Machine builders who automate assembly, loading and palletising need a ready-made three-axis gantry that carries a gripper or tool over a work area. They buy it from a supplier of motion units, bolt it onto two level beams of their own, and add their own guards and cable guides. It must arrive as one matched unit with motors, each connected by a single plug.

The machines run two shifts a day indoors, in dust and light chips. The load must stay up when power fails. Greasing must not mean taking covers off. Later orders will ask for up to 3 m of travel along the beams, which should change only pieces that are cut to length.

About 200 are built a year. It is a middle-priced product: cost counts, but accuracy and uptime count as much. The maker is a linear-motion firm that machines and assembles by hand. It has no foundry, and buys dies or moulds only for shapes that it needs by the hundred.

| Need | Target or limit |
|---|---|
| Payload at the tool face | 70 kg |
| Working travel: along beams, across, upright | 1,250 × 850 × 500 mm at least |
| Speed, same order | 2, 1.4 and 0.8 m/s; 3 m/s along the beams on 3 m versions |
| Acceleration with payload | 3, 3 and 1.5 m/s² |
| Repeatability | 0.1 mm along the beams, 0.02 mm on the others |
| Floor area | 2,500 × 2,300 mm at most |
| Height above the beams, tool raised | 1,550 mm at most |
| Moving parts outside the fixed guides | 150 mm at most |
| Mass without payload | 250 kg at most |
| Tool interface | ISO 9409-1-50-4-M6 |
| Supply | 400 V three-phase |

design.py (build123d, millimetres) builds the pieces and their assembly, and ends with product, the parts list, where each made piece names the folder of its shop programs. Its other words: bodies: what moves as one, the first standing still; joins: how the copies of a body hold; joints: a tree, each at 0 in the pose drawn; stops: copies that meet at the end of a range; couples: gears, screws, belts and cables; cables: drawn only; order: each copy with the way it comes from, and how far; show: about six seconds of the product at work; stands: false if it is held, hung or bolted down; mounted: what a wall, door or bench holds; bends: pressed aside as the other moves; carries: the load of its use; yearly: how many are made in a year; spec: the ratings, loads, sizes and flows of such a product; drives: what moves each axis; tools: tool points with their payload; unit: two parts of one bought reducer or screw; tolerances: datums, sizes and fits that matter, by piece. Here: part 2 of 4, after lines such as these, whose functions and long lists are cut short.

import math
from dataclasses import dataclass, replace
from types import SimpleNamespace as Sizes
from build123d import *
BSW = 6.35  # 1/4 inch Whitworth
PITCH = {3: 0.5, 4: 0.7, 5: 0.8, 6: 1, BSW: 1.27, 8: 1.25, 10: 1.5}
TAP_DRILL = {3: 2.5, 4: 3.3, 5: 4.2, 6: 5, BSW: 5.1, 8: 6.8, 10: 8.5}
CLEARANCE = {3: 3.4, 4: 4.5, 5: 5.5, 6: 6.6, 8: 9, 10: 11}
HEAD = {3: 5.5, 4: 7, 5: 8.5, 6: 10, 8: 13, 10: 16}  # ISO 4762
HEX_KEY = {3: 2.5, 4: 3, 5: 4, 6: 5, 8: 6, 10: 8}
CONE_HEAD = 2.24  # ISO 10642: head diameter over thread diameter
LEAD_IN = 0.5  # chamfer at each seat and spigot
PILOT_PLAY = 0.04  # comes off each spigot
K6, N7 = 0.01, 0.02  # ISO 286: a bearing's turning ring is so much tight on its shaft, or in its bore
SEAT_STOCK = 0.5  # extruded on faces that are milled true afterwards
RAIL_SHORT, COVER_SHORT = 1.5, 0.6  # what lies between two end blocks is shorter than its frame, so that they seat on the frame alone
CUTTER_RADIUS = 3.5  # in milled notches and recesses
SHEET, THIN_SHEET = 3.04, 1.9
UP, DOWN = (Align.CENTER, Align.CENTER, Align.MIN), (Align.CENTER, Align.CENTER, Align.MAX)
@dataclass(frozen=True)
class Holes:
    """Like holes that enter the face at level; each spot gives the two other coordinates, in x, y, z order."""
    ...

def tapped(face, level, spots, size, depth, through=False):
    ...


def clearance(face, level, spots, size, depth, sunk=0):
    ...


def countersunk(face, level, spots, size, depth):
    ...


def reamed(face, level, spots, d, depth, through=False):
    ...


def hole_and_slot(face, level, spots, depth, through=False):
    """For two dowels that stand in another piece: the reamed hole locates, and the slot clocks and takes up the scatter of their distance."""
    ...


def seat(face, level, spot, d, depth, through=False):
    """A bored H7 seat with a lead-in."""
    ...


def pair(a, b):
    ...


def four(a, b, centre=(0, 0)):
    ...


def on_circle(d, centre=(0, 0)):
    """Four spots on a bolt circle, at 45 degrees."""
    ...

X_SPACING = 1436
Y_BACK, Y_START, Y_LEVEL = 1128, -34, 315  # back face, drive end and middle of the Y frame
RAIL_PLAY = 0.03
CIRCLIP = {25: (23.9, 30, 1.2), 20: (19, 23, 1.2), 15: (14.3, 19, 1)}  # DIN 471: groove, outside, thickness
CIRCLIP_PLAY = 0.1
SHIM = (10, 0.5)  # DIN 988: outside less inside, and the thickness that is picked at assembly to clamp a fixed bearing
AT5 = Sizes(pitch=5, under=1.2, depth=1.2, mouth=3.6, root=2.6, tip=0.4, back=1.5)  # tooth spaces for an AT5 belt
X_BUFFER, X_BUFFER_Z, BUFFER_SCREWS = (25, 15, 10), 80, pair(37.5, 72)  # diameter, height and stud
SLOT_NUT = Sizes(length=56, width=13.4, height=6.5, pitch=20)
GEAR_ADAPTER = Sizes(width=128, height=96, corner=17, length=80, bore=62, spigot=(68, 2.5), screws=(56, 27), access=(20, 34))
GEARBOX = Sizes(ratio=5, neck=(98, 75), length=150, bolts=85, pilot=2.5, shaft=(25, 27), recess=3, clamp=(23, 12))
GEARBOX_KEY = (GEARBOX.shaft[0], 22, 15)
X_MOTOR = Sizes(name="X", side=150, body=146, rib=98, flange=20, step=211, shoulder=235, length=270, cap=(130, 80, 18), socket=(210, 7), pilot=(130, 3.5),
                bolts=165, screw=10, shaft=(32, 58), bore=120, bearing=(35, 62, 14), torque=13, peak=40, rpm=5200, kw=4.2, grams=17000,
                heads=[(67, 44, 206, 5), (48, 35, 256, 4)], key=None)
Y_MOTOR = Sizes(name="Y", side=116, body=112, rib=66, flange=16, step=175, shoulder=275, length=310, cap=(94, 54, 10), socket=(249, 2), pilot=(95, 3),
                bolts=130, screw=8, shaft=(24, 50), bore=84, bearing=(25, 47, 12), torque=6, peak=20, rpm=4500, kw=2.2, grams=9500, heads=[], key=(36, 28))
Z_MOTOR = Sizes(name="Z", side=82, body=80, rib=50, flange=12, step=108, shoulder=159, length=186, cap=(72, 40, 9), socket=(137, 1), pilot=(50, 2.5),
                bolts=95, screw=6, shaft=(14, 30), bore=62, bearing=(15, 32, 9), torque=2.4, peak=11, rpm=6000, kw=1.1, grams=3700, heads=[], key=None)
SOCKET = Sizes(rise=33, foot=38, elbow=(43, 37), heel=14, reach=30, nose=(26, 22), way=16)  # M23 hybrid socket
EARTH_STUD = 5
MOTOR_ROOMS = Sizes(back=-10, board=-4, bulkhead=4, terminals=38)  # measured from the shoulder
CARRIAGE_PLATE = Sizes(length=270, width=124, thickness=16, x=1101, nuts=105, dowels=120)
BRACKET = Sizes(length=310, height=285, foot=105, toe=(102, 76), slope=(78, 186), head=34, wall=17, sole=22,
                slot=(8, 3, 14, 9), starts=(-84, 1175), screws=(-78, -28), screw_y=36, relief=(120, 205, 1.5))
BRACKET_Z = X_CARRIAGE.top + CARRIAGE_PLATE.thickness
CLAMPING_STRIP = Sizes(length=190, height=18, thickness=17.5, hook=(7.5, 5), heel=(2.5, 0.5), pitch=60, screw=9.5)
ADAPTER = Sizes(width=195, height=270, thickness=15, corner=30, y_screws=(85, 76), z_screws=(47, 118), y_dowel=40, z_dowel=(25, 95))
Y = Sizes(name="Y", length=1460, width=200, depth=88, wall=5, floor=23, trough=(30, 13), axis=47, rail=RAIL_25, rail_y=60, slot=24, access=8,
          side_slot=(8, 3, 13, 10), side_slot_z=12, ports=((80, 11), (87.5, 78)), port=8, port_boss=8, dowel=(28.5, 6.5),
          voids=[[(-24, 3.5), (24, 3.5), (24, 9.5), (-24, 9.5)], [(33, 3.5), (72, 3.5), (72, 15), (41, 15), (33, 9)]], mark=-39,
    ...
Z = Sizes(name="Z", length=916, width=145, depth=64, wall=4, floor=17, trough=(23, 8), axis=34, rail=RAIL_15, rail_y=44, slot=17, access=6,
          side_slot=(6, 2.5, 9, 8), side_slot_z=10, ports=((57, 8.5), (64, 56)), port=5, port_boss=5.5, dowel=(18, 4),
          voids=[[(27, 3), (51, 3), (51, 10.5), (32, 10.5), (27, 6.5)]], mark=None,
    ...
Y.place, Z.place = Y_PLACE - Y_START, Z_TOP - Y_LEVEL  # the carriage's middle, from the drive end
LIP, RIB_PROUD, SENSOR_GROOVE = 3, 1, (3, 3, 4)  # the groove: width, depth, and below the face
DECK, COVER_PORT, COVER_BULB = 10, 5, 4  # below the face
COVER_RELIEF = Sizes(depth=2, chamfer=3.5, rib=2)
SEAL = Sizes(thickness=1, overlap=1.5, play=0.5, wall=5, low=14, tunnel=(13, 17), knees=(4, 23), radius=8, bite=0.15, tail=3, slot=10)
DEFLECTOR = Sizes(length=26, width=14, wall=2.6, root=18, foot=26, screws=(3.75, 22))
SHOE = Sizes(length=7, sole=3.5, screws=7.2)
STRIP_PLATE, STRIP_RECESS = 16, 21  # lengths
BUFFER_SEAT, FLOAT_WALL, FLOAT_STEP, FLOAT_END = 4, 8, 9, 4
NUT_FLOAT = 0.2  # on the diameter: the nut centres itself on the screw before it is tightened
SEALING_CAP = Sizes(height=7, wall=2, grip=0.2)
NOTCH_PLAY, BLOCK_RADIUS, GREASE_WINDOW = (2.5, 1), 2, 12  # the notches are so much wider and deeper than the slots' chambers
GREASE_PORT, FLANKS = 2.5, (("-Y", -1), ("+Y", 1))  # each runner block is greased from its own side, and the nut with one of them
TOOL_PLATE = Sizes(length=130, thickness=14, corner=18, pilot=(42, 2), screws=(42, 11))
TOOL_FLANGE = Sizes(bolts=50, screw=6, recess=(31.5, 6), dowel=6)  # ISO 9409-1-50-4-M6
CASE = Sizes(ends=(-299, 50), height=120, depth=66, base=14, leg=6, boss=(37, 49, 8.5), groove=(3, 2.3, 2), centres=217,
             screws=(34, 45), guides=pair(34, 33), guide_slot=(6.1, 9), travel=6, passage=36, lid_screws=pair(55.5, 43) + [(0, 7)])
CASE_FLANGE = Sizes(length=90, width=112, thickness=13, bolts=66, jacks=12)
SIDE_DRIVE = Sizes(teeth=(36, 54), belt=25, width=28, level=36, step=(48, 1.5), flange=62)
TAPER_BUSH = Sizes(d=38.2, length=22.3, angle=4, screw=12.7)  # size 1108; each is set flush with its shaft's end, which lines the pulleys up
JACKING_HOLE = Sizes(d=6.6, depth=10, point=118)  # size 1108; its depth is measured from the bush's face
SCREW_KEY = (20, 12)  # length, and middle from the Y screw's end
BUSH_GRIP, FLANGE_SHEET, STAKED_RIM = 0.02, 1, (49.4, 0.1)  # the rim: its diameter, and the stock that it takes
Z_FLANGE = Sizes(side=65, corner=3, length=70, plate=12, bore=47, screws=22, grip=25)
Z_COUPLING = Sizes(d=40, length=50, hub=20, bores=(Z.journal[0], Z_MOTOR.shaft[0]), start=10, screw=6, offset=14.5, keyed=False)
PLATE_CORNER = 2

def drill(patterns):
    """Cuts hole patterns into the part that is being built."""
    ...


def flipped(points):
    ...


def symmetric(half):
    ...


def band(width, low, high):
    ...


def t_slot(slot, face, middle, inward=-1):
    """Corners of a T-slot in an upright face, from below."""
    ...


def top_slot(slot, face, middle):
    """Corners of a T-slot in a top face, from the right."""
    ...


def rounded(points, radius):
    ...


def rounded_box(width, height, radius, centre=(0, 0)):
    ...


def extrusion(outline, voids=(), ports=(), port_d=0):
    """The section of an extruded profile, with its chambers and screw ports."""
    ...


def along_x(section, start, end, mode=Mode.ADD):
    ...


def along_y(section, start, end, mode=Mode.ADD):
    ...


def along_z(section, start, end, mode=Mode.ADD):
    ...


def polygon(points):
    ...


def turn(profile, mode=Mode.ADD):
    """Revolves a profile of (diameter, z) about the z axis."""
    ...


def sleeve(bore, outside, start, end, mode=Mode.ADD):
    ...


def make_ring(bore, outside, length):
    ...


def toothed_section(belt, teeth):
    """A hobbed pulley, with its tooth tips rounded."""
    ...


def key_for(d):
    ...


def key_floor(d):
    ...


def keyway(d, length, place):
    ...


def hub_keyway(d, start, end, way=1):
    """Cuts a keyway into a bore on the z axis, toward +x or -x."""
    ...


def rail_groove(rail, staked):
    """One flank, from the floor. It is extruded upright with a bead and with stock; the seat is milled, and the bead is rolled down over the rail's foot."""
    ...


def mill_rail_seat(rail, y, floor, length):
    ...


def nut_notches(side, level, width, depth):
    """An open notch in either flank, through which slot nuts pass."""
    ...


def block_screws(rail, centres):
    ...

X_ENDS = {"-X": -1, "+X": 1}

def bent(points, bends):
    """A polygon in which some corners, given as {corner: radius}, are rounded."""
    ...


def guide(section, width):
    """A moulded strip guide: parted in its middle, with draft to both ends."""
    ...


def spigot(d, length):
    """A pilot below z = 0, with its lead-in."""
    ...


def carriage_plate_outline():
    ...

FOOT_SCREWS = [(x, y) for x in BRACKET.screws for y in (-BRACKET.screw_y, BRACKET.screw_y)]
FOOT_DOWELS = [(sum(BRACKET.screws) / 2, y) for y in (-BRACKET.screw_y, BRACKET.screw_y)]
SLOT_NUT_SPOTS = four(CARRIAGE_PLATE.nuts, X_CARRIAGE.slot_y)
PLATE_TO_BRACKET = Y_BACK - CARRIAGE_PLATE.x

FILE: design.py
CARRIAGE_PLATE_HOLES = {
    "carriage screws": clearance("+Z", CARRIAGE_PLATE.thickness, [(x + k * SLOT_NUT.pitch, y) for x, y in SLOT_NUT_SPOTS for k in (-1, 0, 1)], 6, CARRIAGE_PLATE.thickness, 6),
    "dowels": hole_and_slot("+Z", CARRIAGE_PLATE.thickness, [(x + PLATE_TO_BRACKET, y) for x, y in FOOT_DOWELS], 9),
    "carriage dowels": reamed("-Z", 0, pair(CARRIAGE_PLATE.dowels, 0), 6, 9),
    "bracket screws": clearance("-Z", 0, [(x + PLATE_TO_BRACKET, y) for x, y in FOOT_SCREWS], 8, CARRIAGE_PLATE.thickness, 8.5),
}


def make_carriage_plate():
    with BuildPart() as plate:
        along_z(carriage_plate_outline(), 0, CARRIAGE_PLATE.thickness)
        drill(CARRIAGE_PLATE_HOLES)
    return plate.part


def bracket_section():
    """As extruded, with stock on the sole."""
    b = BRACKET
    (toe, toe_top), (slope, slope_top), (low, high, deep) = b.toe, b.slope, b.relief
    face = [(0, 26), (0, low), (-deep, low + deep), (-deep, high - deep), (0, high), (0, b.height)]
    back_slots = [corner for z in (264, 221) for corner in reversed(t_slot(b.slot, -b.head, z, 1))]
    outline = [(-b.foot, -SEAT_STOCK), (7, -SEAT_STOCK), (7, 19), *face, *top_slot((6, 3.5, 10, 9), b.height, -20), (-b.head, b.height), *back_slots,
               (-b.head, slope_top), (-slope, toe_top), (-toe, toe_top), *reversed(t_slot(b.slot, -toe, 61, 1)), (-toe, 19), (-b.foot, 19)]
    chambers = [[(-85, b.sole), (-25, b.sole), (-b.wall, 30), (-b.wall, 115), (-55, 115)], [(-51, 125), (-b.wall, 125), (-b.wall, 193), (-24, 193)],
                [(-29, 200), (-b.wall, 200), (-b.wall, 222), (-19, 222)], [(-30, 238), (-b.wall, 238), (-b.wall, 262), (-19, 262)]]
    with BuildSketch() as sketch:
        add(extrusion(outline))
        for chamber in chambers:
            add(rounded(chamber, 0.8), mode=Mode.SUBTRACT)
    return sketch.sketch


BRACKET_MIDDLES = [y - start for y, start in zip((0, X_SPACING), BRACKET.starts)]  # where either X module passes under a bracket
STRIP_LEVELS = [Y_LEVEL - BRACKET_Z + way * (Y.width / 2 + CLAMPING_STRIP.screw) for way in (-1, 1)]
BRACKET_HOLES = {
    "foot screws": tapped("-Z", 0, [(x, middle + y) for middle in BRACKET_MIDDLES for x, y in FOOT_SCREWS], 8, 15),
    "dowels": reamed("-Z", 0, [(x, middle + y) for middle in BRACKET_MIDDLES for x, y in FOOT_DOWELS], 6, 9),
    "clamping strip screws": tapped("+X", 0, [(BRACKET.length / 2 + k * CLAMPING_STRIP.pitch, z) for z in STRIP_LEVELS for k in range(-2, 3)], 6, 11),
    "module dowel": reamed("+X", -BRACKET.relief[2], [(BRACKET.length / 2, Y_LEVEL + Y.dowel[0] - BRACKET_Z)], 6, 11.5),  # the Y module hangs on it
}


def make_angle_bracket():
    with BuildPart() as bracket:
        along_y(bracket_section(), 0, BRACKET.length)
        split(bisect_by=Plane.XY)
        drill(BRACKET_HOLES)
    return bracket.part


def clamping_strip_section():
    """Only its heel stands on the bracket, so that the screws draw its hook onto the flank of the Y frame's side slot."""
    s = CLAMPING_STRIP
    flank, (hook, reach), (heel, relief) = Y.side_slot_z - Y.side_slot[0] / 2, s.hook, s.heel
    return extrusion([(0, relief), (0, flank), (-reach, flank), (-reach, flank + hook), (0, flank + hook), (0, s.thickness), (s.height, s.thickness), (s.height, 0),
                      (s.height - heel, 0), (s.height - heel - 2 * relief, relief)])


CLAMPING_STRIP_HOLES = {"screws": clearance("+Z", CLAMPING_STRIP.thickness, [(k * CLAMPING_STRIP.pitch, CLAMPING_STRIP.screw) for k in (-1, 0, 1)], 6, CLAMPING_STRIP.thickness, 6.5)}


def make_clamping_strip():
    with BuildPart() as strip:
        along_x(clamping_strip_section(), -CLAMPING_STRIP.length / 2, CLAMPING_STRIP.length / 2)
        drill(CLAMPING_STRIP_HOLES)
    return strip.part


def adapter_outline():
    with BuildSketch() as sketch:
        Rectangle(ADAPTER.width, ADAPTER.height)
        chamfer(sketch.vertices(), ADAPTER.corner)
        fillet(sketch.vertices(), PLATE_CORNER)
    return sketch.sketch


ADAPTER_Y_SCREWS = four(*ADAPTER.y_screws) + pair(ADAPTER.y_screws[0], 0)
ADAPTER_Y_DOWELS = pair(ADAPTER.y_screws[0], ADAPTER.y_dowel)
ADAPTER_Z_SCREWS = four(*ADAPTER.z_screws)
ADAPTER_Z_DOWELS = pair(*ADAPTER.z_dowel)
ADAPTER_HOLES = {
    "Y plate screws": clearance("+Z", ADAPTER.thickness, ADAPTER_Y_SCREWS, 8, ADAPTER.thickness, 8.5),
    "Z plate dowels": hole_and_slot("+Z", ADAPTER.thickness, ADAPTER_Z_DOWELS, 9),
    "Y plate dowels": hole_and_slot("-Z", 0, ADAPTER_Y_DOWELS, 9),
    "Z plate screws": clearance("-Z", 0, ADAPTER_Z_SCREWS, 8, ADAPTER.thickness, 8.5),
}


def make_adapter_plate():
    with BuildPart() as plate:
        along_z(adapter_outline(), 0, ADAPTER.thickness)
        drill(ADAPTER_HOLES)
    return plate.part


# ---------------------------------------------------------------- Y and Z modules: each function takes the sizes Y or Z
def ports(m):
    return [spot for port in m.ports for spot in pair(*port)]


def seal_width(m):
    return m.slot + 2 * SEAL.overlap


def seal_way(m):
    """Between the walls that guide a sealing strip."""
    return seal_width(m) + 2 * SEAL.play


def rail_lines(m):
    return -m.rail_y, m.rail_y


def frame_section(m, staked=True):
    side, edge, (trough, low) = m.width / 2, m.rail_y + m.slot / 2, m.trough
    boss_y, boss_z = (v - m.port_boss for v in m.ports[1])
    width, deep, below = SENSOR_GROOVE
    groove = [(side, m.depth - below - width), (side - deep, m.depth - below - width), (side - deep, m.depth - below), (side, m.depth - below)]
    rail = [(m.rail_y + y, m.floor + z) for y, z in symmetric(rail_groove(m.rail, staked))]
    wall = m.rail_y + seal_way(m) / 2
    rebate = [(edge, m.depth - LIP), (wall, m.depth - LIP), (wall, m.depth - SEAL.wall), (boss_y, m.depth - SEAL.wall)]
    half = [(side, 0), *t_slot(m.side_slot, side, m.side_slot_z), *groove, (side, m.depth), (edge, m.depth), *rebate,
            (boss_y, boss_z), (side - m.wall, boss_z), (side - m.wall, m.floor), *rail, (trough + m.floor - low, m.floor), (trough, low)]
    mark = [(m.mark - 1.5, 0), (m.mark, 1), (m.mark + 1.5, 0)] if m.mark else []  # marks the side of the free runner blocks
    voids = m.voids + [flipped(void) for void in m.voids if void[0][0] > 0]
    return extrusion(symmetric(half) + mark, voids, ports(m), TAP_DRILL[m.port])


def frame_holes(m):
    """The access holes lie over the outer screws of the free runner blocks, with the carriage as drawn."""
    windows = [(m.length / 2 + x, m.grease) for x in (-m.blocks, m.blocks)]
    access = [(m.place + x, y) for x, y in block_screws(m.rail, block_spots(m)) if y < -m.rail_y]
    holes = {
        **{f"grease windows {face}": Holes(face, way * m.width / 2, windows, GREASE_WINDOW, m.wall, True) for face, way in FLANKS},
        **{f"ports {face}": tapped(face, level, ports(m), m.port, 20) for face, level in (("-X", 0), ("+X", m.length))},
        "end dowels": reamed("-X", 0, pair(*m.dowel), 4, 7),
        "key access": Holes("+Z", m.depth, access, m.access, m.depth - m.ports[1][1] + m.port_boss, True),
    }
    if m is Y:
        holes["bracket dowels"] = reamed("-Z", 0, [(start + BRACKET.length / 2 - Y_START, m.dowel[0]) for start in BRACKET.starts], 6, 9)
    return holes


def make_frame(m, staked=True):
    with BuildPart() as frame:
        along_x(frame_section(m, staked), 0, m.length)
        for y in () if staked else rail_lines(m):
            mill_rail_seat(m.rail, y, m.floor, m.length)
        drill(frame_holes(m))
    return frame.part


def cover_ports(m):
    """Their bulbs are the inner walls of the sealing strips' ways."""
    return pair(m.rail_y - seal_way(m) / 2 - COVER_BULB, m.depth - COVER_PORT)


def cover_plate_section(m):
    edge, under, bulb = m.rail_y - m.slot / 2, m.depth - LIP, m.depth - COVER_PORT - COVER_BULB
    left, right = (cover_ports(m)[1][0] + way * COVER_BULB for way in (-1, 1))
    foot = [(left, under), (left, bulb), (right, bulb)]
    if m is Y:
        r = COVER_RELIEF
        foot = [(left - r.rib, under), (left - r.rib, bulb), (right - r.chamfer, bulb), (right, bulb + r.chamfer)]
    half = [*foot, (right, under), (edge, under), (edge, m.depth)]
    return extrusion(symmetric(half), ports=cover_ports(m), port_d=TAP_DRILL[3])


def cover_plate_holes(m):
    """It is screwed to the drive end, and slides on two pins of the far end."""
    return {"screws": tapped("-X", 0, cover_ports(m), 3, 12), "pins": reamed("+X", m.length - COVER_SHORT, cover_ports(m), 3, 7)}


def make_cover_plate(m):
    with BuildPart() as plate:
        along_x(cover_plate_section(m), 0, m.length - COVER_SHORT)
        drill(cover_plate_holes(m))
    return plate.part


def block_top(m):
    return m.floor - m.rail.foot + m.rail.block[2]


def reference_seat(m):
    """Flank and lip on either side of the +y runner blocks: set screws in the lip wedge them against the flank, so that no side load shifts them."""
    return m.rail_y - m.rail.block[1] / 2, m.rail_y + m.rail.block[1] / 2 + m.push.gap


def wing_face(m, way):
    return reference_seat(m)[1] + m.push.wall if way > 0 else -m.wing[0]


def carriage_section(m):
    """As extruded, with stock on the ribs, the runner blocks' seats and the reference flank."""
    low, deck, rib, top = m.axis - m.nut.flange[1] / 2, m.depth - DECK, m.slot / 2 - 1, m.depth + RIB_PROUD + SEAT_STOCK
    (wing, wing_top), (crown, crown_top), (reference, lip), outside = m.wing, m.crown, reference_seat(m), wing_face(m, 1)
    flank, under, foot = m.ports[1][0] - m.port_boss - 1.5, block_top(m) - SEAT_STOCK, block_top(m) - m.push.below - m.push.screw
    inner_deck = [(crown + 3, deck)]
    if m is Y:
        r, toe = COVER_RELIEF, m.rail_y - seal_way(m) / 2 - COVER_RELIEF.chamfer
        inner_deck = [(toe + r.depth, deck), (toe, deck - r.depth), (crown + 3, deck - r.depth)]
    half = lambda boss, tip: [(m.boss - 6, low), (boss, low + 6), (boss, under), *tip, (flank, wing_top), (flank, deck),
                              (m.rail_y + rib, deck), (m.rail_y + rib, top), (m.rail_y - rib, top), (m.rail_y - rib, deck), *inner_deck, (crown, crown_top)]
    fixed_side = half(reference + SEAT_STOCK, [(lip, under), (lip, foot), (outside, foot), (outside, wing_top)])
    free_side = half(m.boss - SEAT_STOCK, [(wing, under), (wing, wing_top)])
    with BuildSketch() as sketch:
        add(extrusion(fixed_side + flipped(free_side), ports=[(0, m.axis)], port_d=m.passage))
        for y in rail_lines(m):
            add(rounded_box(seal_way(m), SEAL.tunnel[1] - SEAL.tunnel[0], 0.4, (y, m.depth - sum(SEAL.tunnel) / 2)), mode=Mode.SUBTRACT)
    return sketch.sketch


def block_seats(m):
    """Where the milled seats of the runner blocks begin and end, on the -y and the +y side."""
    return (-m.boss, -m.wing[0] - 1), reference_seat(m)


def block_spots(m):
    return four(m.blocks, m.rail_y)


def rib_screws(m):
    return [(k * m.rib_pitch, y) for y in (-m.rail_y, m.rail_y) for k in (-1, 0, 1)]


def rib_dowels(m):
    return pair(m.rib_pitch / 2, m.rail_y)


def carriage_holes(m):
    top, end, floor = m.depth + RIB_PROUD, m.carriage / 2, block_top(m)
    guides = [(y + dy, z) for y in rail_lines(m) for below in (SHOE.screws, DEFLECTOR.screws[1]) for dy, z in pair(DEFLECTOR.screws[0], m.depth - below)]
    pushers = [(x + dx, z) for x in (-m.blocks, m.blocks) for dx, z in pair(m.rail.bolts / 2, floor - m.push.below)]
    return {
        "runner block screws": clearance("+Z", m.depth - DECK, block_screws(m.rail, block_spots(m)), m.rail.screw, m.depth - DECK - floor, m.depth - DECK - floor - m.block_seat),
        "plate screws": tapped("+Z", top, rib_screws(m), m.rib_screw, RIB_PROUD + SEAL.tunnel[0], True),
        "dowels": reamed("+Z", top, rib_dowels(m), 6, 9),
        "nut seat": seat("+X", end, (0, m.axis), m.nut.d + NUT_FLOAT, m.nut.length + 1),
        "nut screws": tapped("+X", end, on_circle(m.nut.bolts, (0, m.axis)), m.nut.screw, 2.5 * m.nut.screw),
        **{f"strip guide screws {face}": tapped(face, way * end, guides, 3, 9) for face, way in X_ENDS.items()},
        "push screws": tapped("+Y", wing_face(m, 1), pushers, m.push.screw, m.push.wall, True),
        **{f"grease nipples {face}": tapped(face, wing_face(m, way), pair(m.blocks, m.grease), 6, 9) for face, way in FLANKS},
        "grease ways +Y": Holes("+Y", wing_face(m, 1), pair(m.blocks, m.grease), 3, wing_face(m, 1) - m.rail_y + 2),
        "grease way -Y": Holes("-Y", -m.wing[0], [(-m.blocks, m.grease)], 3, m.wing[0] - m.rail_y + 2),
        "grease way to the nut": Holes("-Y", -m.wing[0], [(m.blocks, m.grease)], *m.nut_way),
        "grease outlets": Holes("-Z", floor, block_spots(m), GREASE_PORT, m.grease - floor),
    }


def make_carriage(m):
    end, top = m.carriage / 2, m.depth + RIB_PROUD
    with BuildPart() as carriage:
        along_x(carriage_section(m), -end, end)
        along_x(polygon(band(m.width, top, top + SEAT_STOCK)), -end, end, Mode.SUBTRACT)
        for edge, outside in block_seats(m):
            along_x(polygon([(edge, 0), (outside, 0), (outside, block_top(m)), (edge, block_top(m))]), -end, end, Mode.SUBTRACT)
        drill(carriage_holes(m))
    return carriage.part


def notch_size(m):
    return m.side_slot[2] + NOTCH_PLAY[0], m.side_slot[3] + NOTCH_PLAY[1]


def end_outline(m):
    """Both end blocks; the notches let slot nuts into the frame."""
    with BuildSketch() as sketch:
        with Locations((0, m.depth / 2)):
            RectangleRounded(m.width, m.depth, BLOCK_RADIUS)
        add(nut_notches(m.width / 2, m.side_slot_z, *notch_size(m)), mode=Mode.SUBTRACT)
        fillet([v for v in sketch.vertices() if abs(abs(v.Y - m.side_slot_z) - notch_size(m)[0] / 2) < 0.01 and abs(v.X) > m.width / 2 - 0.01], 0.5)
    return sketch.sketch


SEAL_FLOOR = LIP + SEAL.thickness  # below the face


def strip_recesses(m):
    """Middle, length and width of the recesses for the sealing strips' ends; they are open toward the frame."""
    return [((STRIP_RECESS / 2 - CUTTER_RADIUS, y), STRIP_RECESS + 2 * CUTTER_RADIUS, seal_way(m)) for y in rail_lines(m)]


def block_holes(m, thickness, sunk):
    """What both end blocks have; x runs outward from the frame's end."""
    return {
        "frame screws": clearance("+X", thickness, ports(m), m.port, thickness, sunk),
        "buffer seat": Holes("-X", 0, [(0, m.axis)], m.buffer[0], BUFFER_SEAT, lead_in=LEAD_IN),
        "strip screws": tapped("+Z", m.depth - SEAL_FLOOR, [(STRIP_PLATE / 2, y) for y in rail_lines(m)], 3, 8),
    }


def drive_end_holes(m):
    flange = on_circle(CASE_FLANGE.bolts, (0, m.axis)) if m is Y else four(Z_FLANGE.screws, Z_FLANGE.screws, (0, m.axis))
    return block_holes(m, m.drive_block, m.port + 1) | {
        "cover plate screws": clearance("+X", m.drive_block, cover_ports(m), 3, m.drive_block, m.drive_block - 20),
        "dowels": reamed("-X", 0, pair(*m.dowel), 4, 7),
        "inner ring relief": Holes("+X", m.drive_block, [(0, m.axis)], retaining_spigot(m)[2], m.drive_block - m.shoulder + 1),
        "bearing seat": seat("+X", m.drive_block, (0, m.axis), m.fixed[1], m.drive_block - m.shoulder),
        "flange screws": tapped("+X", m.drive_block, flange, 5, 14),
        "screw passage": Holes("-X", 0, [(0, m.axis)], m.passage, m.shoulder, True),
    }


def far_end_holes(m):
    """It has no dowels: the floating bearings centre it on the screw. A wall parts their seat from the buffer's."""
    holes = block_holes(m, m.end_block, m.end_block - m.grip) | {
        "cover plate pins": reamed("-X", 0, cover_ports(m), 3, 7),
        "bearing seat": seat("+X", m.end_block, (0, m.axis), m.floating[1], m.end_block - FLOAT_WALL),
        "screw passage": Holes("-X", BUFFER_SEAT, [(0, m.axis)], m.floating[0] + 7, FLOAT_WALL - BUFFER_SEAT, True),
    }
    if m is Z:
        holes["tool screws"] = tapped("+X", m.end_block, four(*TOOL_PLATE.screws, (0, m.depth / 2)), 8, 18)
        holes["tool pilot"] = seat("+X", m.end_block, (0, m.depth / 2), TOOL_PLATE.pilot[0], TOOL_PLATE.pilot[1] + 0.5)
    return holes


def make_block(m, thickness, holes):
    with BuildPart() as block:
        along_x(end_outline(m), 0, thickness)
        for middle, length, width in strip_recesses(m):
            along_z(rounded_box(length, width, CUTTER_RADIUS, middle), m.depth - SEAL_FLOOR, m.depth, Mode.SUBTRACT)
        drill(holes)
    return block.part


def make_drive_end(m):
    return make_block(m, m.drive_block, drive_end_holes(m))


def make_far_end(m):
    return make_block(m, m.end_block, far_end_holes(m))


def tool_plate_outline():
    return rounded_box(TOOL_PLATE.length, Z.depth, TOOL_PLATE.corner)


TOOL_PLATE_HOLES = {
    "tool pilot": seat("+Z", TOOL_PLATE.thickness, (0, 0), *TOOL_FLANGE.recess),
    "block screws": clearance("+Z", TOOL_PLATE.thickness, four(*TOOL_PLATE.screws), 8, TOOL_PLATE.thickness, 8.5),
    "tool screws": tapped("+Z", TOOL_PLATE.thickness, on_circle(TOOL_FLANGE.bolts), TOOL_FLANGE.screw, TOOL_PLATE.thickness, True),
    "tool dowel": reamed("+Z", TOOL_PLATE.thickness, [(TOOL_FLANGE.bolts / 2, 0)], TOOL_FLANGE.dowel, 8),
}


def make_tool_plate():
    with BuildPart() as plate:
        along_z(tool_plate_outline(), 0, TOOL_PLATE.thickness)
        spigot(*TOOL_PLATE.pilot)
        drill(TOOL_PLATE_HOLES)
    return plate.part


def connection_plate_section(m):
    side, thickness, rib = m.width / 2, m.plate[1], m.rail_y - m.slot / 2 + 1
    relief = [(rib, COVER_RELIEF.depth), (rib, 0)] if m is Y else []
    return extrusion(symmetric([*relief, (side, 0), *t_slot(m.side_slot, side, thickness / 2), (side, thickness)]))


def connection_plate_holes(m):
    thickness = m.plate[1]
    screws, dowels = (ADAPTER_Y_SCREWS, ADAPTER_Y_DOWELS) if m is Y else ([(-b, -a) for a, b in spots] for spots in (ADAPTER_Z_SCREWS, ADAPTER_Z_DOWELS))
    return {
        "carriage screws": clearance("+Z", thickness, rib_screws(m), m.rib_screw, thickness, m.rib_screw + 0.5),
        "adapter screws": tapped("+Z", thickness, screws, 8, thickness, True),
        "adapter dowels": reamed("+Z", thickness, dowels, 6, 9),
        "carriage dowels": hole_and_slot("-Z", 0, rib_dowels(m), 9),
    }


def make_connection_plate(m):
    with BuildPart() as plate:
        along_x(connection_plate_section(m), -m.plate[0] / 2, m.plate[0] / 2)
        drill(connection_plate_holes(m))
    return plate.part


SEAL_SLOPE = math.atan2(SEAL.low - LIP, SEAL.knees[1] - SEAL.knees[0])
SEAL_TOP = [(SEAL.knees[0], -SEAL.low), (SEAL.knees[1], -LIP)]  # the knees of the strip's two faces, from the carriage's end and the module's face
SEAL_UNDER = [(x + SEAL.thickness * math.tan(SEAL_SLOPE / 2), z - SEAL.thickness) for x, z in SEAL_TOP]
DEFLECTOR_HOLES = {"screws": clearance("+X", DEFLECTOR.wall, pair(DEFLECTOR.screws[0], -DEFLECTOR.screws[1]), 3, DEFLECTOR.wall)}
SHOE_HOLES = {"screws": clearance("+X", DEFLECTOR.wall, pair(DEFLECTOR.screws[0], SHOE.screws), 3, DEFLECTOR.wall)}


def make_strip_deflector(holes=DEFLECTOR_HOLES):
    """Lifts the sealing strip back under the lips of its slot; z is measured from the module's face."""
    d, w, (crest, top) = DEFLECTOR, DEFLECTOR.wall, SEAL_UNDER[1]
    knee = (top + d.root) * w / crest - d.root
    outline = [(0, -d.foot), (w, -d.foot), (w, knee - w), (crest, top - w), (d.length, top - w), (d.length, top), (crest, top), (0, -d.root)]
    with BuildPart() as deflector:
        guide(bent(outline, {(crest, top): SEAL.radius}), d.width)
        drill(holes)
    return deflector.part


def make_strip_shoe(holes=SHOE_HOLES):
    """Holds the sealing strip down, clear of the tunnel's roof; z is the depth below the module's face."""
    s, w, knee = SHOE, DEFLECTOR.wall, (SEAL.knees[0], SEAL.low)
    toe, instep = SEAL.low - (s.length - knee[0]) * math.tan(SEAL_SLOPE), SEAL.low - s.sole
    with BuildPart() as shoe:
        guide(bent([(0, LIP), (w, LIP), (w, instep), (s.length, instep), (s.length, toe), knee, (0, SEAL.low)], {knee: SEAL.radius}), DEFLECTOR.width)
        drill(holes)
    return shoe.part


def make_sealing_strip(m):
    """Polyurethane strip as it lies: it dips through the carriage, under a rib. It is pulled taut by its tails, clamped, and trimmed."""
    reach, tight, wide = STRIP_PLATE + SEAL.tail, SEAL.radius, SEAL.radius + SEAL.thickness

    def face(knees, level):
        dip = [(m.carriage / 2 + x, m.depth + z) for x, z in knees]
        return [(-reach, m.depth - level), *[(m.place + x, z) for x, z in flipped(dip) + dip], (m.length + reach, m.depth - level)]

    top, under = face(SEAL_TOP, LIP), face(SEAL_UNDER, SEAL_FLOOR)
    bends = dict(zip(top[1:-1] + under[1:-1], (wide, tight, tight, wide, tight, wide, wide, tight)))
    with BuildSketch() as slots:
        with Locations((-STRIP_PLATE / 2, 0), (m.length + STRIP_PLATE / 2, 0)):
            SlotOverall(SEAL.slot, CLEARANCE[3])
    with BuildPart() as strip:
        along_y(bent(under + top[::-1], bends), -seal_width(m) / 2, seal_width(m) / 2)
        along_z(slots.sketch, 0, m.depth, Mode.SUBTRACT)
    return strip.part


def strip_plate_outline(m):
    return rounded_box(STRIP_PLATE, seal_width(m), 1)


STRIP_PLATE_HOLES = {"screw": countersunk("+Z", SHEET, [(0, 0)], 3, SHEET)}


def make_strip_plate(m):
    """Clamps the end of a sealing strip over its whole width."""
    with BuildPart() as plate:
        along_z(strip_plate_outline(m), 0, SHEET)
        drill(STRIP_PLATE_HOLES)
    return plate.part


def retaining_spigot(m):
    """Diameter and length of the pilot that clamps the fixed bearing's outer ring through a shim, and its bore."""
    return m.fixed[1], m.drive_block - m.shoulder - m.fixed[2] - SHIM[1], m.fixed[1] - 8


def case_flange_outline():
    return rounded_box(CASE_FLANGE.length, CASE_FLANGE.width, 4)


CASE_FLANGE_HOLES = {
    "bore": Holes("+Z", CASE_FLANGE.thickness, [(0, 0)], retaining_spigot(Y)[2], CASE_FLANGE.thickness + retaining_spigot(Y)[1], True, lead_in=LEAD_IN),
    "block screws": clearance("+Z", CASE_FLANGE.thickness, on_circle(CASE_FLANGE.bolts), 5, CASE_FLANGE.thickness, 5.5),
    "case screws": tapped("+Z", CASE_FLANGE.thickness, four(*CASE.screws), 6, CASE_FLANGE.thickness, True),
    "guide dowels": reamed("+Z", CASE_FLANGE.thickness, CASE.guides, 6, 9),
    "jack screws": tapped("+X", CASE_FLANGE.length / 2, pair(CASE_FLANGE.jacks, CASE_FLANGE.thickness / 2), 5, 16),
}


def make_case_flange():
    with BuildPart() as flange:
        along_z(case_flange_outline(), 0, CASE_FLANGE.thickness)
        spigot(*retaining_spigot(Y)[:2])
        drill(CASE_FLANGE_HOLES)
    return flange.part


CASE_GROOVE_Z = CASE.depth - CASE.groove[2] - CASE.groove[1]


def case_section():
    c = CASE
    side, inside, (low, high, boss), (deep, wide, _) = c.height / 2, c.height / 2 - c.leg, c.boss, c.groove
    groove = [(inside, CASE_GROOVE_Z + wide), (inside + deep, CASE_GROOVE_Z + wide), (inside + deep, CASE_GROOVE_Z), (inside, CASE_GROOVE_Z)]
    return extrusion(symmetric([(side, 0), (side, c.depth), (inside, c.depth), *groove, (inside, high), (side - boss, high), (side - boss, low), (inside, low), (inside, c.base)]))


def case_slots():
    """The case slides on its flange to tension the belt."""
    with BuildSketch() as sketch:
        SlotCenterToCenter(CASE.travel, CASE.passage)
        with Locations(*four(*CASE.screws)):
            SlotCenterToCenter(CASE.travel, CLEARANCE[6])
    return sketch.sketch


def guide_slots():
    """Two dowels guide the case, and carry it while its screws are slack."""
    with BuildSketch() as sketch:
        with Locations(*CASE.guides):
            SlotCenterToCenter(CASE.travel, CASE.guide_slot[0])
    return sketch.sketch


CASE_HOLES = {
    "motor pilot": seat("-Z", 0, (-CASE.centres, 0), Y_MOTOR.pilot[0], CASE.base, True),
    "motor screws": tapped("-Z", 0, on_circle(Y_MOTOR.bolts, (-CASE.centres, 0)), Y_MOTOR.screw, CASE.base, True),
    "lid screws -X": tapped("-X", CASE.ends[0], CASE.lid_screws, 4, 11),
    "lid screws +X": tapped("+X", CASE.ends[1], CASE.lid_screws, 4, 11),
}


def make_drive_case():
    with BuildPart() as case:
        along_x(case_section(), *CASE.ends)
        along_z(case_slots(), 0, CASE.base, Mode.SUBTRACT)
        along_z(guide_slots(), 0, CASE.guide_slot[1], Mode.SUBTRACT)
        drill(CASE_HOLES)
    return case.part


def case_cover_outline():
    return rounded_box(CASE.ends[1] - CASE.ends[0] - 0.8, CASE.height - 2 * (CASE.leg - CASE.groove[0]) - 1.2, 1, (sum(CASE.ends) / 2, 0))


def make_case_cover():
    with BuildPart() as cover:
        along_z(case_cover_outline(), 0, THIN_SHEET)
    return cover.part


def case_lid_outline(apron=0):
    return rounded_box(CASE.height, CASE.depth + apron, 1, (0, (CASE.depth - apron) / 2))


CASE_LID_HOLES = {"screws": clearance("+Z", SHEET, CASE.lid_screws, 4, SHEET)}
TENSION_LID_HOLES = CASE_LID_HOLES | {"jack screws": clearance("+Z", SHEET, pair(CASE_FLANGE.jacks, -CASE_FLANGE.thickness / 2), 5, SHEET)}


def make_case_lid(apron=0, holes=CASE_LID_HOLES):
    with BuildPart() as lid:
        along_z(case_lid_outline(apron), 0, SHEET)
        drill(holes)
    return lid.part


def make_tension_lid():
    """Two jack screws draw its apron toward the case flange, and so the motor away from the screw."""
    return make_case_lid(CASE_FLANGE.thickness, TENSION_LID_HOLES)


MOTOR_PULLEY_END, SCREW_PULLEY_END = SIDE_DRIVE.width / 2 + SIDE_DRIVE.step[1], SIDE_DRIVE.width / 2
BUSH_FACE = SIDE_DRIVE.width / 2


def taper_d(z):
    """Of a pulley's bore, from the pulley's middle."""
    return TAPER_BUSH.d - 2 * (BUSH_FACE - z) * math.tan(math.radians(TAPER_BUSH.angle))


def bush_screw_holes(end):
    """Half in the pulley, where they are tapped, and half in the bush."""
    return tapped("+Z", end, [(0, -TAPER_BUSH.d / 2), (0, TAPER_BUSH.d / 2)], BSW, end - BUSH_FACE + TAPER_BUSH.screw + 3)


def jacking_hole(end):
    """Plain and blind in the pulley, and tapped in the bush: a bush screw that is driven in here bears on its floor and draws the bush out."""
    return Holes("+Z", end, [(TAPER_BUSH.d / 2, 0)], JACKING_HOLE.d, end - BUSH_FACE + JACKING_HOLE.depth, point=JACKING_HOLE.point)


def taper_bore(end):
    drill({"bush screws": bush_screw_holes(end), "jacking": jacking_hole(end)})
    turn([(0, -end), (taper_d(-end), -end), (taper_d(end), end), (0, end)], Mode.SUBTRACT)


def make_motor_pulley(staked=True):
    """The rim of each step is rolled over a flange."""
    s, end = SIDE_DRIVE, MOTOR_PULLEY_END + (0 if staked else STAKED_RIM[1])
    with BuildPart() as pulley:
        along_z(toothed_section(AT5, s.teeth[0]), -s.width / 2, s.width / 2)
        sleeve(0, s.step[0], -end, end)
        for way in (-1, 1) if staked else ():
            sleeve(0, STAKED_RIM[0], way * (s.width / 2 + FLANGE_SHEET), way * end)
        taper_bore(end)
    return pulley.part


def make_screw_pulley():
    with BuildPart() as pulley:
        along_z(toothed_section(AT5, SIDE_DRIVE.teeth[1]), -SCREW_PULLEY_END, SCREW_PULLEY_END)
        taper_bore(SCREW_PULLEY_END)
    return pulley.part


def square(side, corner):
    with BuildSketch() as sketch:
        Rectangle(side, side)
        chamfer(sketch.vertices(), corner)
        fillet(sketch.vertices(), 1)
    return sketch.sketch


def motor_flange_outline(motor):
    return square(motor.side, motor.side / 20)


def coupling_screws(c):
    return [(c.offset, c.hub / 2), (c.offset, c.length - c.hub / 2)]


def z_flange_outline():
    return square(Z_FLANGE.side, Z_FLANGE.corner)


Z_FLANGE_HOLES = {
    "motor pilot": seat("+Z", Z_FLANGE.length, (0, 0), Z_MOTOR.pilot[0], Z_MOTOR.pilot[1] + 0.5),
    "coupling room": Holes("+Z", Z_FLANGE.length, [(0, 0)], Z_FLANGE.bore, Z_FLANGE.length - 6),
    "block screws": clearance("+Z", Z_FLANGE.length, four(Z_FLANGE.screws, Z_FLANGE.screws), 5, Z_FLANGE.length, Z_FLANGE.length - Z_FLANGE.grip),
    "motor screws": tapped("+Z", Z_FLANGE.length, on_circle(Z_MOTOR.bolts), Z_MOTOR.screw, Z_FLANGE.plate, True),
    "locknut room": Holes("-Z", -retaining_spigot(Z)[1], [(0, 0)], retaining_spigot(Z)[2], retaining_spigot(Z)[1] + 6, True),
    "coupling access": Holes("+Y", Z_FLANGE.side / 2, [(x, Z_COUPLING.start + z) for x, z in coupling_screws(Z_COUPLING)], 7, 22),
}


def make_motor_flange():
    f = Z_FLANGE
    with BuildPart() as flange:
        along_z(z_flange_outline(), 0, f.length - f.plate)
        along_z(motor_flange_outline(Z_MOTOR), f.length - f.plate, f.length)
        spigot(*retaining_spigot(Z)[:2])
        drill(Z_FLANGE_HOLES)
    return flange.part


# ---------------------------------------------------------------- bought parts
def hex_socket(key, top, depth):
    with BuildSketch() as sketch:
        RegularPolygon(key / 2, 6, major_radius=False)
    return Plane.XY.offset(top - depth) * sketch.sketch


def shank(size, length):
    return [(0, -length), (0.77 * size, -length), (size, min(0.12 * size, 0.6) - length)]


def make_cap_screw(size, length):
    with BuildPart() as screw:
        turn([*shank(size, length), (size, 0), (HEAD[size], 0), (HEAD[size], 0.9 * size), (0.9 * HEAD[size], size), (0, size)])
        extrude(hex_socket(HEX_KEY[size], size, 0.55 * size), size, mode=Mode.SUBTRACT)
    return screw.part

def make_countersunk_screw(size, length):
    with BuildPart() as screw:
        turn([*shank(size, length), (size, (1 - CONE_HEAD) * size / 2), (CONE_HEAD * size, 0), (0, 0)])
        extrude(hex_socket(HEX_KEY[size] - 0.5, 0, 0.44 * size), size, mode=Mode.SUBTRACT)
    return screw.part


def make_button_screw(size, length):
    with BuildPart() as screw:
        turn([*shank(size, length), (size, 0), (1.9 * size, 0), (1.9 * size, 0.08 * size), (1.7 * size, 0.25 * size), (0.85 * size, 0.55 * size), (0, 0.55 * size)])
        extrude(hex_socket(HEX_KEY[size] - 0.5, 0.55 * size, 0.33 * size), size, mode=Mode.SUBTRACT)
    return screw.part


def make_set_screw(size, length):
    with BuildPart() as screw:
        turn([*shank(size, length), (size, 0), (0, 0)])
        extrude(hex_socket(size / 2, 0, size / 2), size, mode=Mode.SUBTRACT)
    return screw.part


def make_dowel(d, length):
    with BuildPart() as dowel:
        Cylinder(d / 2, length, align=UP)
        chamfer(dowel.edges().filter_by(GeomType.CIRCLE), d / 10)
    return dowel.part


def race_d(bearing):
    return round(bearing[0] + 0.32 * (bearing[1] - bearing[0]), 1)


def ball_track(bearing, race, play):
    """The row of balls is drawn as a ridge of the outer ring, which runs in the inner ring's track."""
    middle, half = bearing[2] / 2, bearing[2] / 5 + play
    return [(race + 0.5, middle + half), (race - 2.5 - 2 * play, middle + half), (race - 2.5 - 2 * play, middle - half), (race + 0.5, middle - half)]


def make_inner_ring(bearing, race=None):
    race = race or race_d(bearing)
    with BuildPart() as ring:
        sleeve(bearing[0], race, 0, bearing[2])
        turn(ball_track(bearing, race, 0.05), Mode.SUBTRACT)
    return ring.part


def make_outer_ring(bearing, race=None):
    race, (_, outside, width) = race or race_d(bearing), bearing
    with BuildPart() as ring:
        turn([(race + 0.5, 0), (outside, 0), (outside, width), (race + 0.5, width), *ball_track(bearing, race, 0)])
        chamfer(ring.edges().filter_by(GeomType.CIRCLE).group_by(SortBy.RADIUS)[-1], 0.3)
    return ring.part


def make_circlip(inside, outside, thickness):
    with BuildPart() as clip:
        sleeve(inside, outside, 0, thickness)
        Box(outside, 3, thickness, align=(Align.MIN, Align.CENTER, Align.MIN), mode=Mode.SUBTRACT)
    return clip.part


def make_key(d, length, place):
    """As it lies in a shaft of diameter d on the z axis."""
    with BuildPart() as key:
        along_x(keyway(d, length, place), key_floor(d), key_floor(d) + key_for(d).height)
    return key.part


def rail_section(rail):
    w, h, neck, corner = rail.width / 2, rail.height, rail.neck / 2, 0.7
    return polygon(symmetric([(w - corner, 0), (w - corner * (w - neck) / rail.foot, corner), (neck, rail.foot), (neck, rail.gap), (w, 0.4 * h), (w, 0.48 * h),
                              (0.75 * w, 0.6 * h), (0.75 * w, 0.73 * h), (w, 0.85 * h), (w, h - 1), (w - 1, h)]))


def make_rail(rail, length):
    with BuildPart() as bar:
        along_x(rail_section(rail), 0, length)
    return bar.part


def runner_block_holes(rail):
    return Holes("+Z", rail.block[2], block_screws(rail, [(0, 0)]), rail.screw, rail.thread, thread=rail.screw, thread_depth=rail.thread)


def make_runner_block(rail):
    """Steel body between two end caps; the ball circuits are not drawn."""
    length, width, height = rail.block
    with BuildSketch() as way:
        offset(rail_section(rail), RAIL_PLAY, kind=Kind.INTERSECTION)
    with BuildPart() as block:
        along_x(rounded(band(width, rail.gap, height), 1), rail.cap - length / 2, length / 2 - rail.cap)
        along_x(rounded(band(width - 1, rail.gap + 0.5, height - 1), 2), -length / 2, length / 2)
        along_x(way.sketch, -length / 2, length / 2, Mode.SUBTRACT)
        drill({"screws": runner_block_holes(rail), "grease port": Holes("+Z", height, [(0, 0)], GREASE_PORT, height - rail.height, True)})
    return block.part


def locknut_span(m):
    start = -m.shoulder - m.fixed[2]
    return start - m.locknut[1] - 2, start + 1


Y_SCREW_KEY = (Y.journal[0], SCREW_KEY[0], SCREW_KEY[1] - Y.journal[1])


def make_ball_screw(m):
    """Rolled screw with machined ends, along z from the frame's drive end; its ball track is not drawn."""
    (drive, reach), fixed, (free, _, width) = m.journal, m.fixed[0], m.floating
    thread, step, clip = locknut_span(m)[0], m.length + FLOAT_STEP, m.length + FLOAT_STEP + 2 * width
    with BuildPart() as screw:
        turn([(0, -reach), (drive - 1, -reach), (drive, 0.5 - reach), (drive, thread), (fixed, thread), (fixed, -m.shoulder), (m.screw_d, -m.shoulder),
              (m.screw_d, m.length), (free + 5, m.length), (free + 5, step), (free + K6, step), (free + K6, clip + FLOAT_END - 0.5), (free - 1, clip + FLOAT_END), (0, clip + FLOAT_END)])
        sleeve(CIRCLIP[free][0], free + 1, clip, clip + CIRCLIP[free][2] + CIRCLIP_PLAY, Mode.SUBTRACT)
        if m is Y:
            along_x(keyway(*Y_SCREW_KEY), key_floor(drive), drive, Mode.SUBTRACT)
    return screw.part


def ball_nut_holes(m):
    return clearance("-Z", -m.nut.flange[2], on_circle(m.nut.bolts), m.nut.screw, m.nut.flange[2])


def make_ball_nut(m):
    """DIN 69051 flanged nut."""
    d, flats, thickness = m.nut.flange
    with BuildPart() as nut:
        with BuildSketch():
            Circle(d / 2)
            Rectangle(d + 1, flats, mode=Mode.INTERSECT)
        extrude(amount=-thickness)
        Cylinder((m.nut.d - PILOT_PLAY) / 2, m.nut.length, align=UP)
        Hole(m.screw_d / 2 + 0.05)
        drill({"screws": ball_nut_holes(m), "grease port": Holes("+X", m.nut.d / 2, [(m.grease - m.axis, m.carriage / 2 - m.blocks)], GREASE_PORT, m.nut.d / 2, True)})
    return nut.part


def make_locknut(m):
    d, length = m.locknut
    with BuildPart() as nut:
        sleeve(m.fixed[0], d, 0, length)
        with PolarLocations(d / 2, 4):
            Box(4, 4, length, align=UP, mode=Mode.SUBTRACT)
    return nut.part


def make_sealing_cap(bore):
    """Steel cup in a thin rubber skin, which closes a bearing's bore; z = 0 is its outer face, and cup and skin are drawn as one."""
    c, d = SEALING_CAP, bore + SEALING_CAP.grip
    with BuildPart() as cap:
        turn([(0, 0), (d, 0), (d, 1 - c.height), (d - 1, -c.height), (d - 2 * c.wall, -c.height), (d - 2 * c.wall, -c.wall), (0, -c.wall)])
    return cap.part


def make_shim(m):
    return make_ring(m.fixed[1] - SHIM[0], m.fixed[1] - 0.2, SHIM[1])


SLIT = 1.5


def clamp_holes(spots, size, reach):
    """Screws across a slit on y = 0, in a ring of radius reach; their heads bear one diameter above it."""
    return {"heads": clearance("+Y", reach, spots, size, reach, reach - size), "threads": tapped("+Y", -SLIT / 2, spots, size, reach, True)}


def coupling_holes(c):
    return clamp_holes(coupling_screws(c), c.screw, c.d / 2)


def make_coupling(c):
    """Backlash-free jaw coupling with two slit clamp hubs; its jaws and spider are drawn as one with them."""
    with BuildPart() as coupling:
        turn([(c.bores[0], 0), (c.d, 0), (c.d, c.hub), (c.d - 3, c.hub), (c.d - 3, c.length - c.hub), (c.d, c.length - c.hub), (c.d, c.length), (c.bores[1], c.length),
              (c.bores[1], c.length - c.hub - 1), (0, c.length - c.hub - 1), (0, c.hub + 1), (c.bores[0], c.hub + 1)])
        with Locations((0, 0, 0), (0, 0, c.length - c.hub + 3)):
            Box(c.d, SLIT, c.hub - 3, align=(Align.MIN, Align.CENTER, Align.MIN), mode=Mode.SUBTRACT)
        if c.keyed:
            hub_keyway(c.bores[0], 0, c.hub + 1, -1)
            hub_keyway(c.bores[1], c.length - c.hub - 1, c.length, -1)
        drill(coupling_holes(c))
    return coupling.part


def make_taper_bush(bore):
    """Slit and keyed bush as tightened, from its pulley's middle; the hole for drawing it out is not drawn."""
    small, screws = BUSH_FACE - TAPER_BUSH.length, bush_screw_holes(BUSH_FACE).spots
    with BuildPart() as bush:
        turn([(bore - BUSH_GRIP, small), (taper_d(small) + BUSH_GRIP, small), (TAPER_BUSH.d + BUSH_GRIP, BUSH_FACE), (bore - BUSH_GRIP, BUSH_FACE)])
        hub_keyway(bore, small, BUSH_FACE)
        Box(TAPER_BUSH.d, SLIT, 2 * BUSH_FACE, align=(Align.MAX, Align.CENTER, Align.CENTER), mode=Mode.SUBTRACT)
        drill({"screws": Holes("+Z", BUSH_FACE, screws, BSW + 0.2, TAPER_BUSH.screw)})
    return bush.part


SLOT_NUT_HOLES = Holes("+Z", 0, [(k * SLOT_NUT.pitch, 0) for k in (-1, 0, 1)], 6, SLOT_NUT.height, True, 6, SLOT_NUT.height)


def make_slot_nut():
    with BuildPart() as nut:
        along_x(rounded(band(SLOT_NUT.width, -SLOT_NUT.height, 0), 0.6), -SLOT_NUT.length / 2, SLOT_NUT.length / 2)
        drill({"screws": SLOT_NUT_HOLES})
    return nut.part


def stud(d, length):
    return [{"male": True, "d": d, "pitch": PITCH[d], "from": [0, 0, 0], "to": [0, 0, -length]}]


def make_x_buffer():
    d, height, length = X_BUFFER
    with BuildPart() as buffer:
        turn([(0, -length), (6, -length), (6, 0), (d, 0), (d, height - 3), (d - 6, height), (0, height)])
    return buffer.part


def make_grease_nipple():
    """DIN 3405 funnel nipple."""
    with BuildPart() as nipple:
        turn([(1.5, -5), (6, -5), (6, 0), (8, 0), (8, 2.5), (5, 2.5), (1.5, 1)])
    return nipple.part


GEARBOX_REAR = -GEARBOX.neck[1] - GEARBOX.recess
GEARBOX_REAR_SCREWS = pair(GEARBOX.bolts / 2, 0) + [(0, -GEARBOX.bolts / 2), (0, GEARBOX.bolts / 2)]
GEARBOX_HOLES = {"adapter screws": tapped("+Z", 0, on_circle(GEARBOX.bolts), 6, 14), "flange screws": tapped("-Z", GEARBOX_REAR, GEARBOX_REAR_SCREWS, 6, 14)}
GEARBOX_FLANGE_HOLES = {
    "gearbox pilot": seat("+Z", -GEARBOX.neck[1], (0, 0), GEARBOX.neck[0] + PILOT_PLAY, GEARBOX.recess),
    "gearbox screws": clearance("-Z", -GEARBOX.length, GEARBOX_REAR_SCREWS, 6, GEARBOX.length + GEARBOX_REAR, GEARBOX.length + GEARBOX_REAR - 20),
    "motor screws": tapped("-Z", -GEARBOX.length, on_circle(X_MOTOR.bolts), X_MOTOR.screw, 20),
    "motor pilot": seat("-Z", -GEARBOX.length, (0, 0), X_MOTOR.pilot[0], X_MOTOR.pilot[1] + 0.5),
    "clamp ring room": Holes("-Z", -GEARBOX.length, [(0, 0)], 66, GEARBOX.length, True),
    **{f"clamp access {d}": Holes("+Y", X_MOTOR.side / 2, [(way * GEARBOX.clamp[0], GEARBOX.clamp[1] - GEARBOX.length)], d, 58) for way, d in ((1, 16), (-1, 10))},
}
SUN_HOLES = clamp_holes([(GEARBOX.clamp[0], GEARBOX.clamp[1] - GEARBOX.length)], 6, 30)


def make_gearbox_housing():
    pilot = GEAR_ADAPTER.bore - PILOT_PLAY
    with BuildPart() as housing:
        turn([(GEARBOX.shaft[0] + 0.1, GEARBOX.pilot), (pilot, GEARBOX.pilot), (pilot, 0), (GEARBOX.neck[0], 0), (GEARBOX.neck[0], GEARBOX_REAR), (20.1, GEARBOX_REAR),
              (20.1, -68.1), (76, -68.1), (76, -28), (GEARBOX.shaft[0] + 0.1, -28)])
        drill(GEARBOX_HOLES)
    return housing.part


def make_gearbox_flange():
    with BuildPart() as flange:
        along_z(motor_flange_outline(X_MOTOR), -GEARBOX.length, -GEARBOX.neck[1])
        drill(GEARBOX_FLANGE_HOLES)
    return flange.part


def make_gearbox_output():
    """Planet carrier and output shaft, with its key."""
    d, length = GEARBOX.shaft
    with BuildPart() as output:
        turn([(0, length), (d, length), (d, -28.1), (74, -28.1), (74, -68), (21, -68), (21, -44), (0, -44)])
        add(make_key(*GEARBOX_KEY), rotation=(0, 0, 180))
    return output.part


def make_gearbox_input():
    """Sun pinion with its clamp ring."""
    d, length = X_MOTOR.shaft
    floor, mouth = length + 2 - GEARBOX.length, 6 - GEARBOX.length
    with BuildPart() as sun:
        turn([(0, -45), (20, -45), (20, floor + 8), (60, floor + 8), (60, mouth), (d, mouth), (d, floor), (0, floor)])
        with Locations((0, 0, mouth)):
            Box(30, SLIT, 30, align=(Align.MIN, Align.CENTER, Align.MIN), mode=Mode.SUBTRACT)
        drill(SUN_HOLES)
    return sun.part


def motor_layout(motor):
    """Places along a motor's axis, whose flange face is z = 0."""
    rear, (_, race, width) = -motor.shoulder, motor.bearing
    brake = rear + MOTOR_ROOMS.terminals
    return Sizes(front_bearing=-4 - width, rear_bearing=rear + MOTOR_ROOMS.bulkhead, board=rear + MOTOR_ROOMS.board, back=rear + MOTOR_ROOMS.back,
                 socket=(0, motor.body / 2 + motor.socket[1], -motor.socket[0]), brake=(brake, brake + motor.side / 4), stator=(brake + motor.side / 4 + 6, -8 - width),
                 bulkhead=rear + MOTOR_ROOMS.bulkhead + width, ring=race / 2 + 5, lead=0.42 * motor.bore, rotor=0.56 * motor.bore)


def motor_holes(motor):
    return clearance("-Z", -motor.flange, on_circle(motor.bolts), motor.screw, motor.flange)


def arched_bar(width, height, length, arch, radius):
    """A bar that runs back from a motor's flange and ends in an arch, with its edges rounded."""
    corner = (width / 2, arch - length)
    with BuildPart() as bar:
        with BuildSketch(Plane.XZ):
            with BuildLine():
                Polyline(*flipped([(width / 2, 0), corner]), (width / 2, 0), corner)
                ThreePointArc(corner, (0, -length), *flipped([corner]))
            make_face()
        extrude(amount=height / 2, both=True)
        fillet([edge for edge in bar.edges() if edge.center().Z < -1], radius)
    return bar.part


def encoder_room(motor):
    return rounded_box(motor.cap[0] - 14, motor.cap[1] - 10, 5)


def make_motor_housing(motor):
    at, (journal, race, width), (cap_width, cap_height, arch) = motor_layout(motor), motor.bearing, motor.cap
    rib_arch, radius = arch * (motor.rib / cap_width) ** 2, round(motor.side / 40)
    with BuildPart() as housing:
        along_z(motor_flange_outline(motor), -motor.flange, 0)
        along_z(rounded_box(motor.body, motor.rib, radius), -motor.step, 0)
        add(arched_bar(motor.rib, motor.body, motor.shoulder + rib_arch, rib_arch, radius))
        add(arched_bar(cap_width, cap_height, motor.length, arch, radius))
        Cylinder(motor.bore / 2 + 2, motor.shoulder - 1, align=DOWN)
        Cylinder((motor.pilot[0] - PILOT_PLAY) / 2, motor.pilot[1], align=UP)
        along_y(rounded_box(SOCKET.foot + 2, SOCKET.foot + 2, 4, (0, at.socket[2])), 0, at.socket[1])
        turn([(0, motor.pilot[1]), (journal + 0.2, motor.pilot[1]), (journal + 0.2, -4), (race, -4), (race, at.front_bearing), (motor.bore, at.front_bearing),
              (motor.bore, at.bulkhead), (race, at.bulkhead), (race, at.rear_bearing), (0, at.rear_bearing)], Mode.SUBTRACT)
        along_z(encoder_room(motor), at.back, at.rear_bearing, Mode.SUBTRACT)
        drill({"screws": motor_holes(motor),
               "socket": Holes("+Y", at.socket[1], [(0, at.socket[2])], SOCKET.way, at.socket[1] - motor.bore / 4),
               "encoder lead": Holes("+Z", at.bulkhead, [(-at.ring, 0)], 6, width),
               "earth stud": Holes("+Z", at.bulkhead, [(at.ring, 0)], 4, 5)})
        for x, y, depth, size in motor.heads:  # the screws that tie the housing and hold its cap are drawn as one with it
            with Locations(*[(*spot, -depth) for spot in four(x, y)]):
                Cylinder(HEAD[size] / 2 + 2, 4 * size, align=DOWN, mode=Mode.SUBTRACT)
                Cylinder(HEAD[size] / 2, size, align=DOWN)
                with Locations((0, 0, -size)):
                    add(extrude(hex_socket(HEX_KEY[size], 0, 0), size / 2, mode=Mode.PRIVATE), mode=Mode.SUBTRACT)
    return housing.part


def make_motor_stator(motor):
    """Lamination stack with its end windings."""
    at = motor_layout(motor)
    (low, high), gap, head = at.stator, at.rotor + 1, motor.side / 10
    with BuildPart() as stator:
        sleeve(gap, motor.bore, low + head, high - head)
        sleeve(gap + 4, motor.bore - 3, low, high)
    return stator.part


def make_motor_rotor(motor):
    at, (d, length), journal = motor_layout(motor), motor.shaft, motor.bearing[0]
    (low, high), head = at.stator, motor.side / 10
    with BuildPart() as rotor:
        turn([(0, length), (d - 1, length), (d, length - 0.5), (d, 0), (journal, 0), (journal, at.front_bearing), (journal + 4, at.front_bearing), (journal + 4, high - head),
              (at.rotor, high - head), (at.rotor, low + head), (journal + 4, low + head), (journal + 4, at.bulkhead),
              (journal, at.bulkhead), (journal, at.board + 3), (0, at.board + 3)])
        if motor.key:
            add(make_key(d, *motor.key))
    return rotor.part


def make_motor_bearing(motor):
    bore, outside, width = motor.bearing
    return make_ring(bore + 0.06, outside, width)


def make_motor_brake(motor):
    """Spring-applied holding brake, with a notch for the power leads."""
    at = motor_layout(motor)
    with BuildPart() as brake:
        sleeve(motor.bearing[0] + 4.2, motor.bore, *at.brake)
        with Locations((0, at.lead - 5, at.brake[0])):
            Box(14, motor.bore, motor.side, align=(Align.CENTER, Align.MIN, Align.MIN), mode=Mode.SUBTRACT)
    return brake.part


def make_encoder(motor):
    """Board of the multiturn encoder, with its sensor chip facing the shaft's end."""
    at = motor_layout(motor)
    with BuildPart() as board:
        along_z(encoder_room(motor), at.board - 1.6, at.board)
        with Locations((0, 0, at.board)):
            Box(7, 7, 1.5, align=UP)
    return board.part


def make_earth_stud():
    """Stud, cable lug and nut, on the rear bearing's bulkhead."""
    with BuildPart() as earth:
        turn([(0, -4), (4, -4), (4, 0), (8, 0), (8, 1), (4, 1), (4, EARTH_STUD), (0, EARTH_STUD)])
        with BuildSketch(Plane.XY.offset(1)):
            RegularPolygon(3.5, 6, major_radius=False)
        extrude(amount=3)
    return earth.part


def make_socket_elbow():
    s, (wide, narrow) = SOCKET, SOCKET.elbow
    with BuildPart() as elbow:
        with Locations((0, s.rise, s.heel)):
            Cone(narrow / 2, wide / 2, s.reach + s.heel, align=DOWN)
        fillet(elbow.edges().filter_by(GeomType.CIRCLE), 3)
        along_y(rounded_box(s.foot, s.foot, 5), 0, 5)
        along_y(rounded_box(s.foot - 10, 2 * s.heel - 4, 8), 0, s.rise)
        drill({"leads": Holes("-Y", 0, [(0, 0)], s.way, s.rise + s.way / 2 - 1), "insert": Holes("-Z", -s.reach, [(0, s.rise)], s.way + 2, s.reach)})
    return elbow.part


def make_socket_nose():
    """Threaded shell, with its coding key."""
    d, length = SOCKET.nose
    with BuildPart() as nose:
        turn([(0, 0), (d + 2, 0), (d + 2, -8), (d, -8), (d, -length), (d - 5, -length), (d - 5, -6), (0, -6)])
        with Locations((0, d / 2 - 2.5, -6)):
            Box(2.5, 2, length - 9, align=DOWN)
    return nose.part
